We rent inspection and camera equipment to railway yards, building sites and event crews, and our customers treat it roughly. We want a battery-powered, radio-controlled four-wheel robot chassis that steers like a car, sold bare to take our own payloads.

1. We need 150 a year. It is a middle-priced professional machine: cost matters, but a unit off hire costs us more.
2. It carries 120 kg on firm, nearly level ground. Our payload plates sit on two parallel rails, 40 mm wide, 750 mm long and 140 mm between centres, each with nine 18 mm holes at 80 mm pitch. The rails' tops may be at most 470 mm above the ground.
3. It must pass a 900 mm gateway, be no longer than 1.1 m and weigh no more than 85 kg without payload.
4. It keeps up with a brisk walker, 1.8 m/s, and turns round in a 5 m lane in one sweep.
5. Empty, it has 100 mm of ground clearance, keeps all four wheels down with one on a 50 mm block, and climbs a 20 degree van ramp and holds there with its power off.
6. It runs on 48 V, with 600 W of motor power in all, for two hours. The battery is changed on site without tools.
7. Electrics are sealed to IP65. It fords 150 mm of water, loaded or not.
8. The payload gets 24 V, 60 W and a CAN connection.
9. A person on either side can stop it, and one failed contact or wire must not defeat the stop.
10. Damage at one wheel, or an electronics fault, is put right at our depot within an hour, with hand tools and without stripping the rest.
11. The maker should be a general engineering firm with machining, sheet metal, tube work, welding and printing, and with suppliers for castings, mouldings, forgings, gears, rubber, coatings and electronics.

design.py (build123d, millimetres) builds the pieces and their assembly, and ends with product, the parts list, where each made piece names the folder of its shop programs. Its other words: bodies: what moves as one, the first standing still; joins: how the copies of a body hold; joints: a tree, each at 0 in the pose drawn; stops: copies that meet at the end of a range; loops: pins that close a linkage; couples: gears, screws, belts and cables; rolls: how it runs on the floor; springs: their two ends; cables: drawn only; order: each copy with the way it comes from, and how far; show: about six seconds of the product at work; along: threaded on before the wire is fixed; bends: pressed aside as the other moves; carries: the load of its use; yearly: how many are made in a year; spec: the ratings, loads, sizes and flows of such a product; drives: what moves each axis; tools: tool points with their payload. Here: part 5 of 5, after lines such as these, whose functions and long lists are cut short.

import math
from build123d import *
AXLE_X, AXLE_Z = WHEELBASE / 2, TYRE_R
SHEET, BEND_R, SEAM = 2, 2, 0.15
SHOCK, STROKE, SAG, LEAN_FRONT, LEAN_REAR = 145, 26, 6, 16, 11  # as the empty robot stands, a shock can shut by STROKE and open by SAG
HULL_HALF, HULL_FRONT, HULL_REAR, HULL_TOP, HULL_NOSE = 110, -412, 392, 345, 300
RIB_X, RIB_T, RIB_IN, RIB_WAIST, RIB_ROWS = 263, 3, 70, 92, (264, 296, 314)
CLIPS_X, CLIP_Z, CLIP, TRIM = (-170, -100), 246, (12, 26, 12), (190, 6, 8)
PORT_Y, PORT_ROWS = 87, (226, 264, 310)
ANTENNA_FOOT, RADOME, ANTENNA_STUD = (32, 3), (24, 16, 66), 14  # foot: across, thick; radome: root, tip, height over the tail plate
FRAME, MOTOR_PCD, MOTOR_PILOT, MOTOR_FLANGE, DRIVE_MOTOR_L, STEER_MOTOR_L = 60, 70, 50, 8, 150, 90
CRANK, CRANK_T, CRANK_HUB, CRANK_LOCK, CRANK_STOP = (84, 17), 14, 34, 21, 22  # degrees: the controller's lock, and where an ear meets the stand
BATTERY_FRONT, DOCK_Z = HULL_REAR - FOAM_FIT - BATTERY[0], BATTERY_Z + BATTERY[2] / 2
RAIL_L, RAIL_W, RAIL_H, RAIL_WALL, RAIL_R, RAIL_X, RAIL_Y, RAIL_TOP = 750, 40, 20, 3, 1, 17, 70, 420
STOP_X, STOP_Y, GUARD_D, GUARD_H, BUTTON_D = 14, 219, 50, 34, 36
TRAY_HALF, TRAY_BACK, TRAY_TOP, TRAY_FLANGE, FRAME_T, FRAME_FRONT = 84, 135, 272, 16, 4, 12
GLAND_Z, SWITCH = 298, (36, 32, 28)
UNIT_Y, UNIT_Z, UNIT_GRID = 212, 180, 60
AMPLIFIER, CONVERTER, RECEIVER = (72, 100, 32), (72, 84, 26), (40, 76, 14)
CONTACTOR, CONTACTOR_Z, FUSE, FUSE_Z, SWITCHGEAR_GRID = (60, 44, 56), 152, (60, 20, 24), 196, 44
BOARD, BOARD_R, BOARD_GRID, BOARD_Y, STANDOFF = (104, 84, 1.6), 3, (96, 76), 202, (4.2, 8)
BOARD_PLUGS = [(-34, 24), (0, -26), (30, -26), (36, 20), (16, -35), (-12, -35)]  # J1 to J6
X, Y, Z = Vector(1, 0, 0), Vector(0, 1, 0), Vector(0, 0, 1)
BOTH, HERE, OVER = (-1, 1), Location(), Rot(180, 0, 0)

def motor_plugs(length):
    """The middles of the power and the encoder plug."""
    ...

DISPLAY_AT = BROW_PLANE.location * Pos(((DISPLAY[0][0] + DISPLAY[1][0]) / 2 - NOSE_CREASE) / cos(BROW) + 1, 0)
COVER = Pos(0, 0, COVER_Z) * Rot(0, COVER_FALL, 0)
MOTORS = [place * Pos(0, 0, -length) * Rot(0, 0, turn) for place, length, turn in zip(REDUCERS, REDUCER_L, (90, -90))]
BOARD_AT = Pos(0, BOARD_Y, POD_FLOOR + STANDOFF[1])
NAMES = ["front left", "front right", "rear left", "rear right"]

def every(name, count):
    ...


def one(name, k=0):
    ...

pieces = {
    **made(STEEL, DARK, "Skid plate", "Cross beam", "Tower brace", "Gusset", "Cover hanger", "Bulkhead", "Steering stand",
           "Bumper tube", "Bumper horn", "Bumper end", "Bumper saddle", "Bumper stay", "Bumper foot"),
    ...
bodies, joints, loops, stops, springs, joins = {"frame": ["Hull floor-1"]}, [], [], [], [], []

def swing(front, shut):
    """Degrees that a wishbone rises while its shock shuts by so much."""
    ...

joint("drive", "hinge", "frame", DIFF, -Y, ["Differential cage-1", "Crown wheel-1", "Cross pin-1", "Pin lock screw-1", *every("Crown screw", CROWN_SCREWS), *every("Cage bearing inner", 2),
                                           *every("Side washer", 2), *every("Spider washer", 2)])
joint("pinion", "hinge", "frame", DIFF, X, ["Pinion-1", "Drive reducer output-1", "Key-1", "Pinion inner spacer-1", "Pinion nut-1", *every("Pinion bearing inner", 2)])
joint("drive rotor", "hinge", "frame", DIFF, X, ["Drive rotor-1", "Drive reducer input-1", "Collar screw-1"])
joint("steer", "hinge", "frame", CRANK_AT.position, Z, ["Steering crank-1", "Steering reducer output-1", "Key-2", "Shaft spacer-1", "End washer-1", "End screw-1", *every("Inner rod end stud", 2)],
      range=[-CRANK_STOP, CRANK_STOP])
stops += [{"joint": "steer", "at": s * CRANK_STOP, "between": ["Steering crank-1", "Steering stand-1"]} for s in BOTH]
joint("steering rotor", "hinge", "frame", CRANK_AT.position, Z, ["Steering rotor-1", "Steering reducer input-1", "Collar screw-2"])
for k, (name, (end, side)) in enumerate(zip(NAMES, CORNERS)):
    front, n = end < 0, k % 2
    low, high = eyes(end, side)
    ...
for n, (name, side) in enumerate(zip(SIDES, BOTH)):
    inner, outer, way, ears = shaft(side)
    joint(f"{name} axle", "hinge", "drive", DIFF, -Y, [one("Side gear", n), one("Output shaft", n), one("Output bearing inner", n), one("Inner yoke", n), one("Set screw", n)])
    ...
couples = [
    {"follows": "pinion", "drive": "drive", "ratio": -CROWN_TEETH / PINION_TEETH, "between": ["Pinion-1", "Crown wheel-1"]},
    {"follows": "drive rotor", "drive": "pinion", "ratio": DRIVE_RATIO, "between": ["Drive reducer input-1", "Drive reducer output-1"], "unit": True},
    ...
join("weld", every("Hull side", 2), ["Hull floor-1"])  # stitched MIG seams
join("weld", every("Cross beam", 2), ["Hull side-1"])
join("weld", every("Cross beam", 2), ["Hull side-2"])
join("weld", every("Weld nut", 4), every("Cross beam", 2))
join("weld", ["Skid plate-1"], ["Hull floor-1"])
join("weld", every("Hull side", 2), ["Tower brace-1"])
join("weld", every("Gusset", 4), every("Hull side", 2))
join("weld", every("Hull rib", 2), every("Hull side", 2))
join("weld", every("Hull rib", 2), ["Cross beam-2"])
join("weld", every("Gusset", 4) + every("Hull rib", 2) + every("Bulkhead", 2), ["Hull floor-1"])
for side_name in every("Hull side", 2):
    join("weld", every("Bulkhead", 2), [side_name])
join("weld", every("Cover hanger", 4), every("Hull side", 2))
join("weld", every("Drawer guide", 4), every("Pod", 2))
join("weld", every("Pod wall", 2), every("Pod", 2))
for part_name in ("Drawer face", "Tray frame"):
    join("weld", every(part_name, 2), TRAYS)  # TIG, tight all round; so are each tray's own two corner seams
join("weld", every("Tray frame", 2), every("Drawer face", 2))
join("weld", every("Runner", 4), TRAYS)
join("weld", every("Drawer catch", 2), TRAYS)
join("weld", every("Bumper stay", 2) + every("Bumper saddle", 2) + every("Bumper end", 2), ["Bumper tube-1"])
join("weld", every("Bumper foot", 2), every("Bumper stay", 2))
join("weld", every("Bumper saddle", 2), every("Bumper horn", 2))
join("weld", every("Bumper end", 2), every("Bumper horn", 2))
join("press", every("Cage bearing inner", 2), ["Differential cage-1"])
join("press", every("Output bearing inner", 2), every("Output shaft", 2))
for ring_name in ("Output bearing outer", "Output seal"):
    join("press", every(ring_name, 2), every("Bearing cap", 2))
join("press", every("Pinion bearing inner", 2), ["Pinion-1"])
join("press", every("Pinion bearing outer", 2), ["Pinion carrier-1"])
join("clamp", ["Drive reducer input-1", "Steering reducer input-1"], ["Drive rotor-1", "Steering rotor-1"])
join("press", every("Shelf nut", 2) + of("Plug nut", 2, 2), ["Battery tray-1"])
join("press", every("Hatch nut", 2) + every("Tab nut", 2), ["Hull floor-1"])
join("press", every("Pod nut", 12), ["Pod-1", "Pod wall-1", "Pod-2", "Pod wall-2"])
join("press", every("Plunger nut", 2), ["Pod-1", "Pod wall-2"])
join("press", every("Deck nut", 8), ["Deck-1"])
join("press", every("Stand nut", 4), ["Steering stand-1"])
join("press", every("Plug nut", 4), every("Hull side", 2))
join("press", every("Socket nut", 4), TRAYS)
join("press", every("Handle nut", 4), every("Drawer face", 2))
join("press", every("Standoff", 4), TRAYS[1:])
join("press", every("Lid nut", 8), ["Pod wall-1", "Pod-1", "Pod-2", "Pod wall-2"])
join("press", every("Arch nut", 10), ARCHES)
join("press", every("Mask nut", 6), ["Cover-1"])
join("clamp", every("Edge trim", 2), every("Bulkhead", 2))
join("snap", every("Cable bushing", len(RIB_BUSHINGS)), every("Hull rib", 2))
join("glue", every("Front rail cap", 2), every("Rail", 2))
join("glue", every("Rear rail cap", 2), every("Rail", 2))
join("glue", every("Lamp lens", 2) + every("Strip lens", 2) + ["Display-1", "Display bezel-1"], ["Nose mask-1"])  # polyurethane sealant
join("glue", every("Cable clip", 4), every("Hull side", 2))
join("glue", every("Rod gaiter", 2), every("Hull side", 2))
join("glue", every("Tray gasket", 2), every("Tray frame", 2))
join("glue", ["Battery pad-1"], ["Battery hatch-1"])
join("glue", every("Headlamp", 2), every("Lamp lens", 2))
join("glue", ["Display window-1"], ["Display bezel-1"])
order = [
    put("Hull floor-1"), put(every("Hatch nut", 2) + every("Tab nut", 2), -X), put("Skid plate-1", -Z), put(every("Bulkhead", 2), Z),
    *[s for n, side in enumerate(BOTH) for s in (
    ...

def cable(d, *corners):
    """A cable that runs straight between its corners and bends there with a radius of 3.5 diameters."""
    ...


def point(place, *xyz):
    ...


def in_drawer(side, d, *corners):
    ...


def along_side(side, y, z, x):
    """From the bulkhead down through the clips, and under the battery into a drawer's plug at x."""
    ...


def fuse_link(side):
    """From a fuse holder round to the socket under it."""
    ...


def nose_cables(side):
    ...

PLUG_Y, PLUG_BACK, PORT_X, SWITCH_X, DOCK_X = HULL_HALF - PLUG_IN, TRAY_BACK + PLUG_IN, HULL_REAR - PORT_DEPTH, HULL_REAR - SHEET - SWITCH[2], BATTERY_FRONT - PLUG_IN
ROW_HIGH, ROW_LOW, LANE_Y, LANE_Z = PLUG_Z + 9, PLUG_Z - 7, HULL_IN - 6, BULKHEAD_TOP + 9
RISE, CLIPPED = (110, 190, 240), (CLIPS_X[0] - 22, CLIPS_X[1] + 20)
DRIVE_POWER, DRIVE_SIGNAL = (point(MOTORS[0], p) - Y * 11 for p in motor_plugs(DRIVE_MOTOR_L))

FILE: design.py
STEER_POWER, STEER_SIGNAL = (point(MOTORS[1], p + out) for p, out in zip(motor_plugs(STEER_MOTOR_L), (Y * -11, X * 7)))
DRIVE_TOP, DRIVE_FACE = UNIT_Z + AMPLIFIER[1] / 2, TRAY_HALF - SHEET - AMPLIFIER[2]
FUSE_FACE, CONTACTOR_FACE = (TRAY_BACK + SHEET + size[2] for size in (FUSE, CONTACTOR))
J1, J2, J3, J4, J5, J6 = (point(BOARD_AT, *p, BOARD[2]) for p in BOARD_PLUGS)
SCREEN = COVER * DISPLAY_AT * Pos(8, 12, -SHEET - 11)
cables = [
    cable(8, (DOCK_X, -12, DOCK_Z + 6), (DOCK_X - 40, -12, DOCK_Z + 6), (DOCK_X - 40, -PORT_Y, RIB_ROWS[2]), (SWITCH_X, -PORT_Y, RIB_ROWS[2])),  # battery to main switch
    cable(8, (SWITCH_X, -PORT_Y, RIB_ROWS[1]), (RISE[2], -PORT_Y, RIB_ROWS[1]), (RISE[1], -76, RIB_ROWS[1] - 10), (RISE[0] + 20, -76, ROW_HIGH - 2), (RISE[0] - 15, -66, ROW_HIGH - 2),
          (54, -66, ROW_HIGH - 2), (54, -PLUG_Y, ROW_HIGH - 2)),  # on to the drive drawer
    cable(7, (DOCK_X, -30, DOCK_Z - 6), (DOCK_X - 28, -30, DOCK_Z - 6), (DOCK_X - 28, -PORT_Y, RIB_ROWS[0]), (PORT_X, -PORT_Y, RIB_ROWS[0])), fuse_link(-1),  # charging
    cable(7, (44, -PLUG_Y, ROW_LOW), (44, -70, ROW_LOW), (DRIVE_POWER.X, -70, DRIVE_POWER.Z), DRIVE_POWER),  # drive motor and brake
    cable(5, *[(DRIVE_SIGNAL.X, y, z) for y, z in ((-PLUG_Y, ROW_LOW), (-80, ROW_LOW), (-45, DRIVE_SIGNAL.Z))], DRIVE_SIGNAL),  # its encoder
    cable(6, STEER_POWER, STEER_POWER + X * 12, (-270, STEER_POWER.Y, LANE_Z), *along_side(-1, -STEER_POWER.Y, CLIP_Z + 4, 4)),  # steering motor
    cable(5, STEER_SIGNAL, (-AXLE_X, -85, STEER_SIGNAL.Z), (-AXLE_X, -85, LANE_Z), *along_side(-1, 85, CLIP_Z - 3, -8)),  # its encoder
    cable(8, (32, -PLUG_Y, ROW_LOW), (32, PLUG_Y, ROW_LOW)),  # link between the drawers
    *[cable(4, *[(STOP_X, s * y, z) for y, z in ((STOP_Y - 10, GLAND_Z), (PLUG_Y - 18, GLAND_Z), (PLUG_Y - 18, ROW_HIGH), (PLUG_Y, ROW_HIGH))]) for s in BOTH],  # stop buttons
    cable(6, (54, PLUG_Y, ROW_HIGH), (54, 74, ROW_HIGH), (RISE[0], 74, ROW_HIGH), (RISE[1], PORT_Y, RIB_ROWS[0]), (PORT_X, PORT_Y, RIB_ROWS[0])), fuse_link(1),  # payload socket
    cable(3, (42, PLUG_Y, ROW_HIGH), (42, 78, ROW_HIGH), (42, 78, RIB_ROWS[1]), (RISE[0], PORT_Y, RIB_ROWS[2]), (HULL_REAR - ANTENNA_STUD, PORT_Y, RIB_ROWS[2])),  # antenna
    cable(5, SCREEN.position, point(SCREEN, 0, 36, 0), (-AXLE_X - 70, 85, LANE_Z), *along_side(1, 85, CLIP_Z, 0)),  # nose
    *nose_cables(-1), *nose_cables(1),

    in_drawer(-1, 5, *[(8, y, z) for y, z in ((PLUG_BACK, ROW_LOW), (185, ROW_LOW), (185, FUSE_Z), (FUSE_FACE, FUSE_Z))]),  # to the fuses
    in_drawer(-1, 5, *[(-10, y, z) for y, z in ((FUSE_FACE, FUSE_Z), (215, FUSE_Z), (215, CONTACTOR_Z + 6), (CONTACTOR_FACE, CONTACTOR_Z + 6))]),  # to the contactor
    in_drawer(-1, 3, *[(-22, y, z) for y, z in ((FUSE_FACE, FUSE_Z), (176, FUSE_Z), (176, ROW_LOW), (PLUG_BACK, ROW_LOW))]),  # fused 48 V for the link
    in_drawer(-1, 3, (-28, PLUG_BACK, ROW_LOW), (-28, 184, ROW_LOW), (-28, 184, CONTACTOR_Z + CONTACTOR[1] / 2)),  # coil, precharge relay and mirror contact
    *[in_drawer(-1, 5, *[(s * x, y, CONTACTOR_Z - 14) for x, y in ((20, CONTACTOR_FACE), (20, 225), (DRIVE_FACE, 225))]) for s in BOTH],  # to the servo drives
    *[in_drawer(-1, d, (s * (DRIVE_FACE + 16), y, DRIVE_TOP), (s * (DRIVE_FACE + 16), y, ROW_HIGH), (x, 176, ROW_HIGH), (x, PLUG_BACK, ROW_HIGH))
      for s, d, y, x in ((-1, 5, 236, -44), (-1, 4, 206, -54), (1, 5, 236, -2), (1, 4, 206, 8))],  # motors and brake; encoders and CAN
    *[in_drawer(-1, 3, (s * DRIVE_FACE, 190, UNIT_Z + 40), (x, 190, UNIT_Z + 40), (x, 190, ROW_LOW + 6), (x, PLUG_BACK, ROW_LOW + 6)) for s, x in ((-1, -36), (1, -14))],  # safe torque off, brake supply

    in_drawer(1, 4, (-8, PLUG_BACK, ROW_HIGH), (-8, 200, ROW_HIGH), (-70, 200, ROW_HIGH), (-70, 200, UNIT_Z + CONVERTER[1] / 2)),  # to the converter
    in_drawer(1, 4, (2, PLUG_BACK, ROW_HIGH), (2, 215, ROW_HIGH), (-70, 215, ROW_HIGH), (-70, 215, UNIT_Z + CONVERTER[1] / 2)),  # 24 V for the payload
    cable(4, (SHEET + CONVERTER[2] - TRAY_HALF, J1.Y, UNIT_Z + 34), (J1.X, J1.Y, UNIT_Z + 34), J1),  # 24 V
    *[cable(d, (p.X, PLUG_BACK, ROW_LOW), (p.X, p.Y, ROW_LOW), p) for d, p in ((5, J2), (5, J3), (4, J5), (4, J6))],  # signals; both stop channels; lamps
    cable(3, (TRAY_HALF - SHEET - RECEIVER[2], J4.Y, UNIT_Z), (J4.X, J4.Y, UNIT_Z), J4),  # receiver
    cable(3, (50, PLUG_BACK, ROW_HIGH), (50, UNIT_Y, ROW_HIGH), (77, UNIT_Y, ROW_HIGH), (77, UNIT_Y, UNIT_Z + RECEIVER[1] / 2)),  # its antenna lead
]


def scene(seconds, drive, steer=0, lifted=()):
    wheels = {f"{name} suspension": (swing(k < 2, STROKE) - 1) * (k in lifted) for k, name in enumerate(NAMES)}
    return {"move": {"drive": drive, "steer": steer, **wheels}, "seconds": seconds, "steady": True}


show = [{"light": True, "seconds": 0.3}, scene(1, 100), scene(1, 200, CRANK_LOCK), scene(1.5, 350, -CRANK_LOCK), scene(0.7, 420),
        scene(0.5, 470, lifted=(0, 3)), scene(0.7, 540, lifted=(1, 2)), scene(0.6, 600, CRANK_LOCK, (0, 1)), scene(0.8, 680, -CRANK_LOCK, (0, 1)), scene(0.5, 730)]

product = {
    "name": "Ackermann four-wheel robot chassis",
    "yearly": 150,
    "pieces": pieces,
    "bodies": bodies,
    "joins": joins,
    "joints": joints,
    "loops": loops,
    "stops": stops,
    "couples": couples,
    "springs": springs,
    "bends": [[one("Rod gaiter", n), one("Tie rod", n)] for n in (0, 1)],
    "drives": [{"joint": "drive", "by": ["Drive motor-1", "Drive rotor-1"], "rated": 29, "peak": 86, "speed": 720, "brake": True},
               {"joint": "steer", "by": ["Steering motor-1", "Steering rotor-1"], "rated": 29, "peak": 64, "speed": 60, "brake": False}],
    "tools": [{"on": "Rail-1", "at": [0, 0, RAIL_TOP], "payload_kg": 120}],  # the payload stands on both rails
    "carries": [{"on": every("Rail", 2), "newtons": 1180}],
    "rolls": {"along": [-1, 0, 0], "wheels": [[f"{name} wheel", one("Tyre", k)] for k, name in enumerate(NAMES)], "driven_by": "rear left wheel"},  # the differential drives both rear wheels
    "cables": cables,
    "order": order,
    "show": show,
    "spec": {"size": [None, 740, None], "grams": 73000, "volts": 48, "watts": 600, "run_hours": 2,
             "ip": 65,  # the hull drains; the drawers and each unit in the hull are sealed by themselves
             "loads": [{"joint": "drive", "newton_metres": 86}, {"joint": "steer", "newton_metres": 64}]},
}
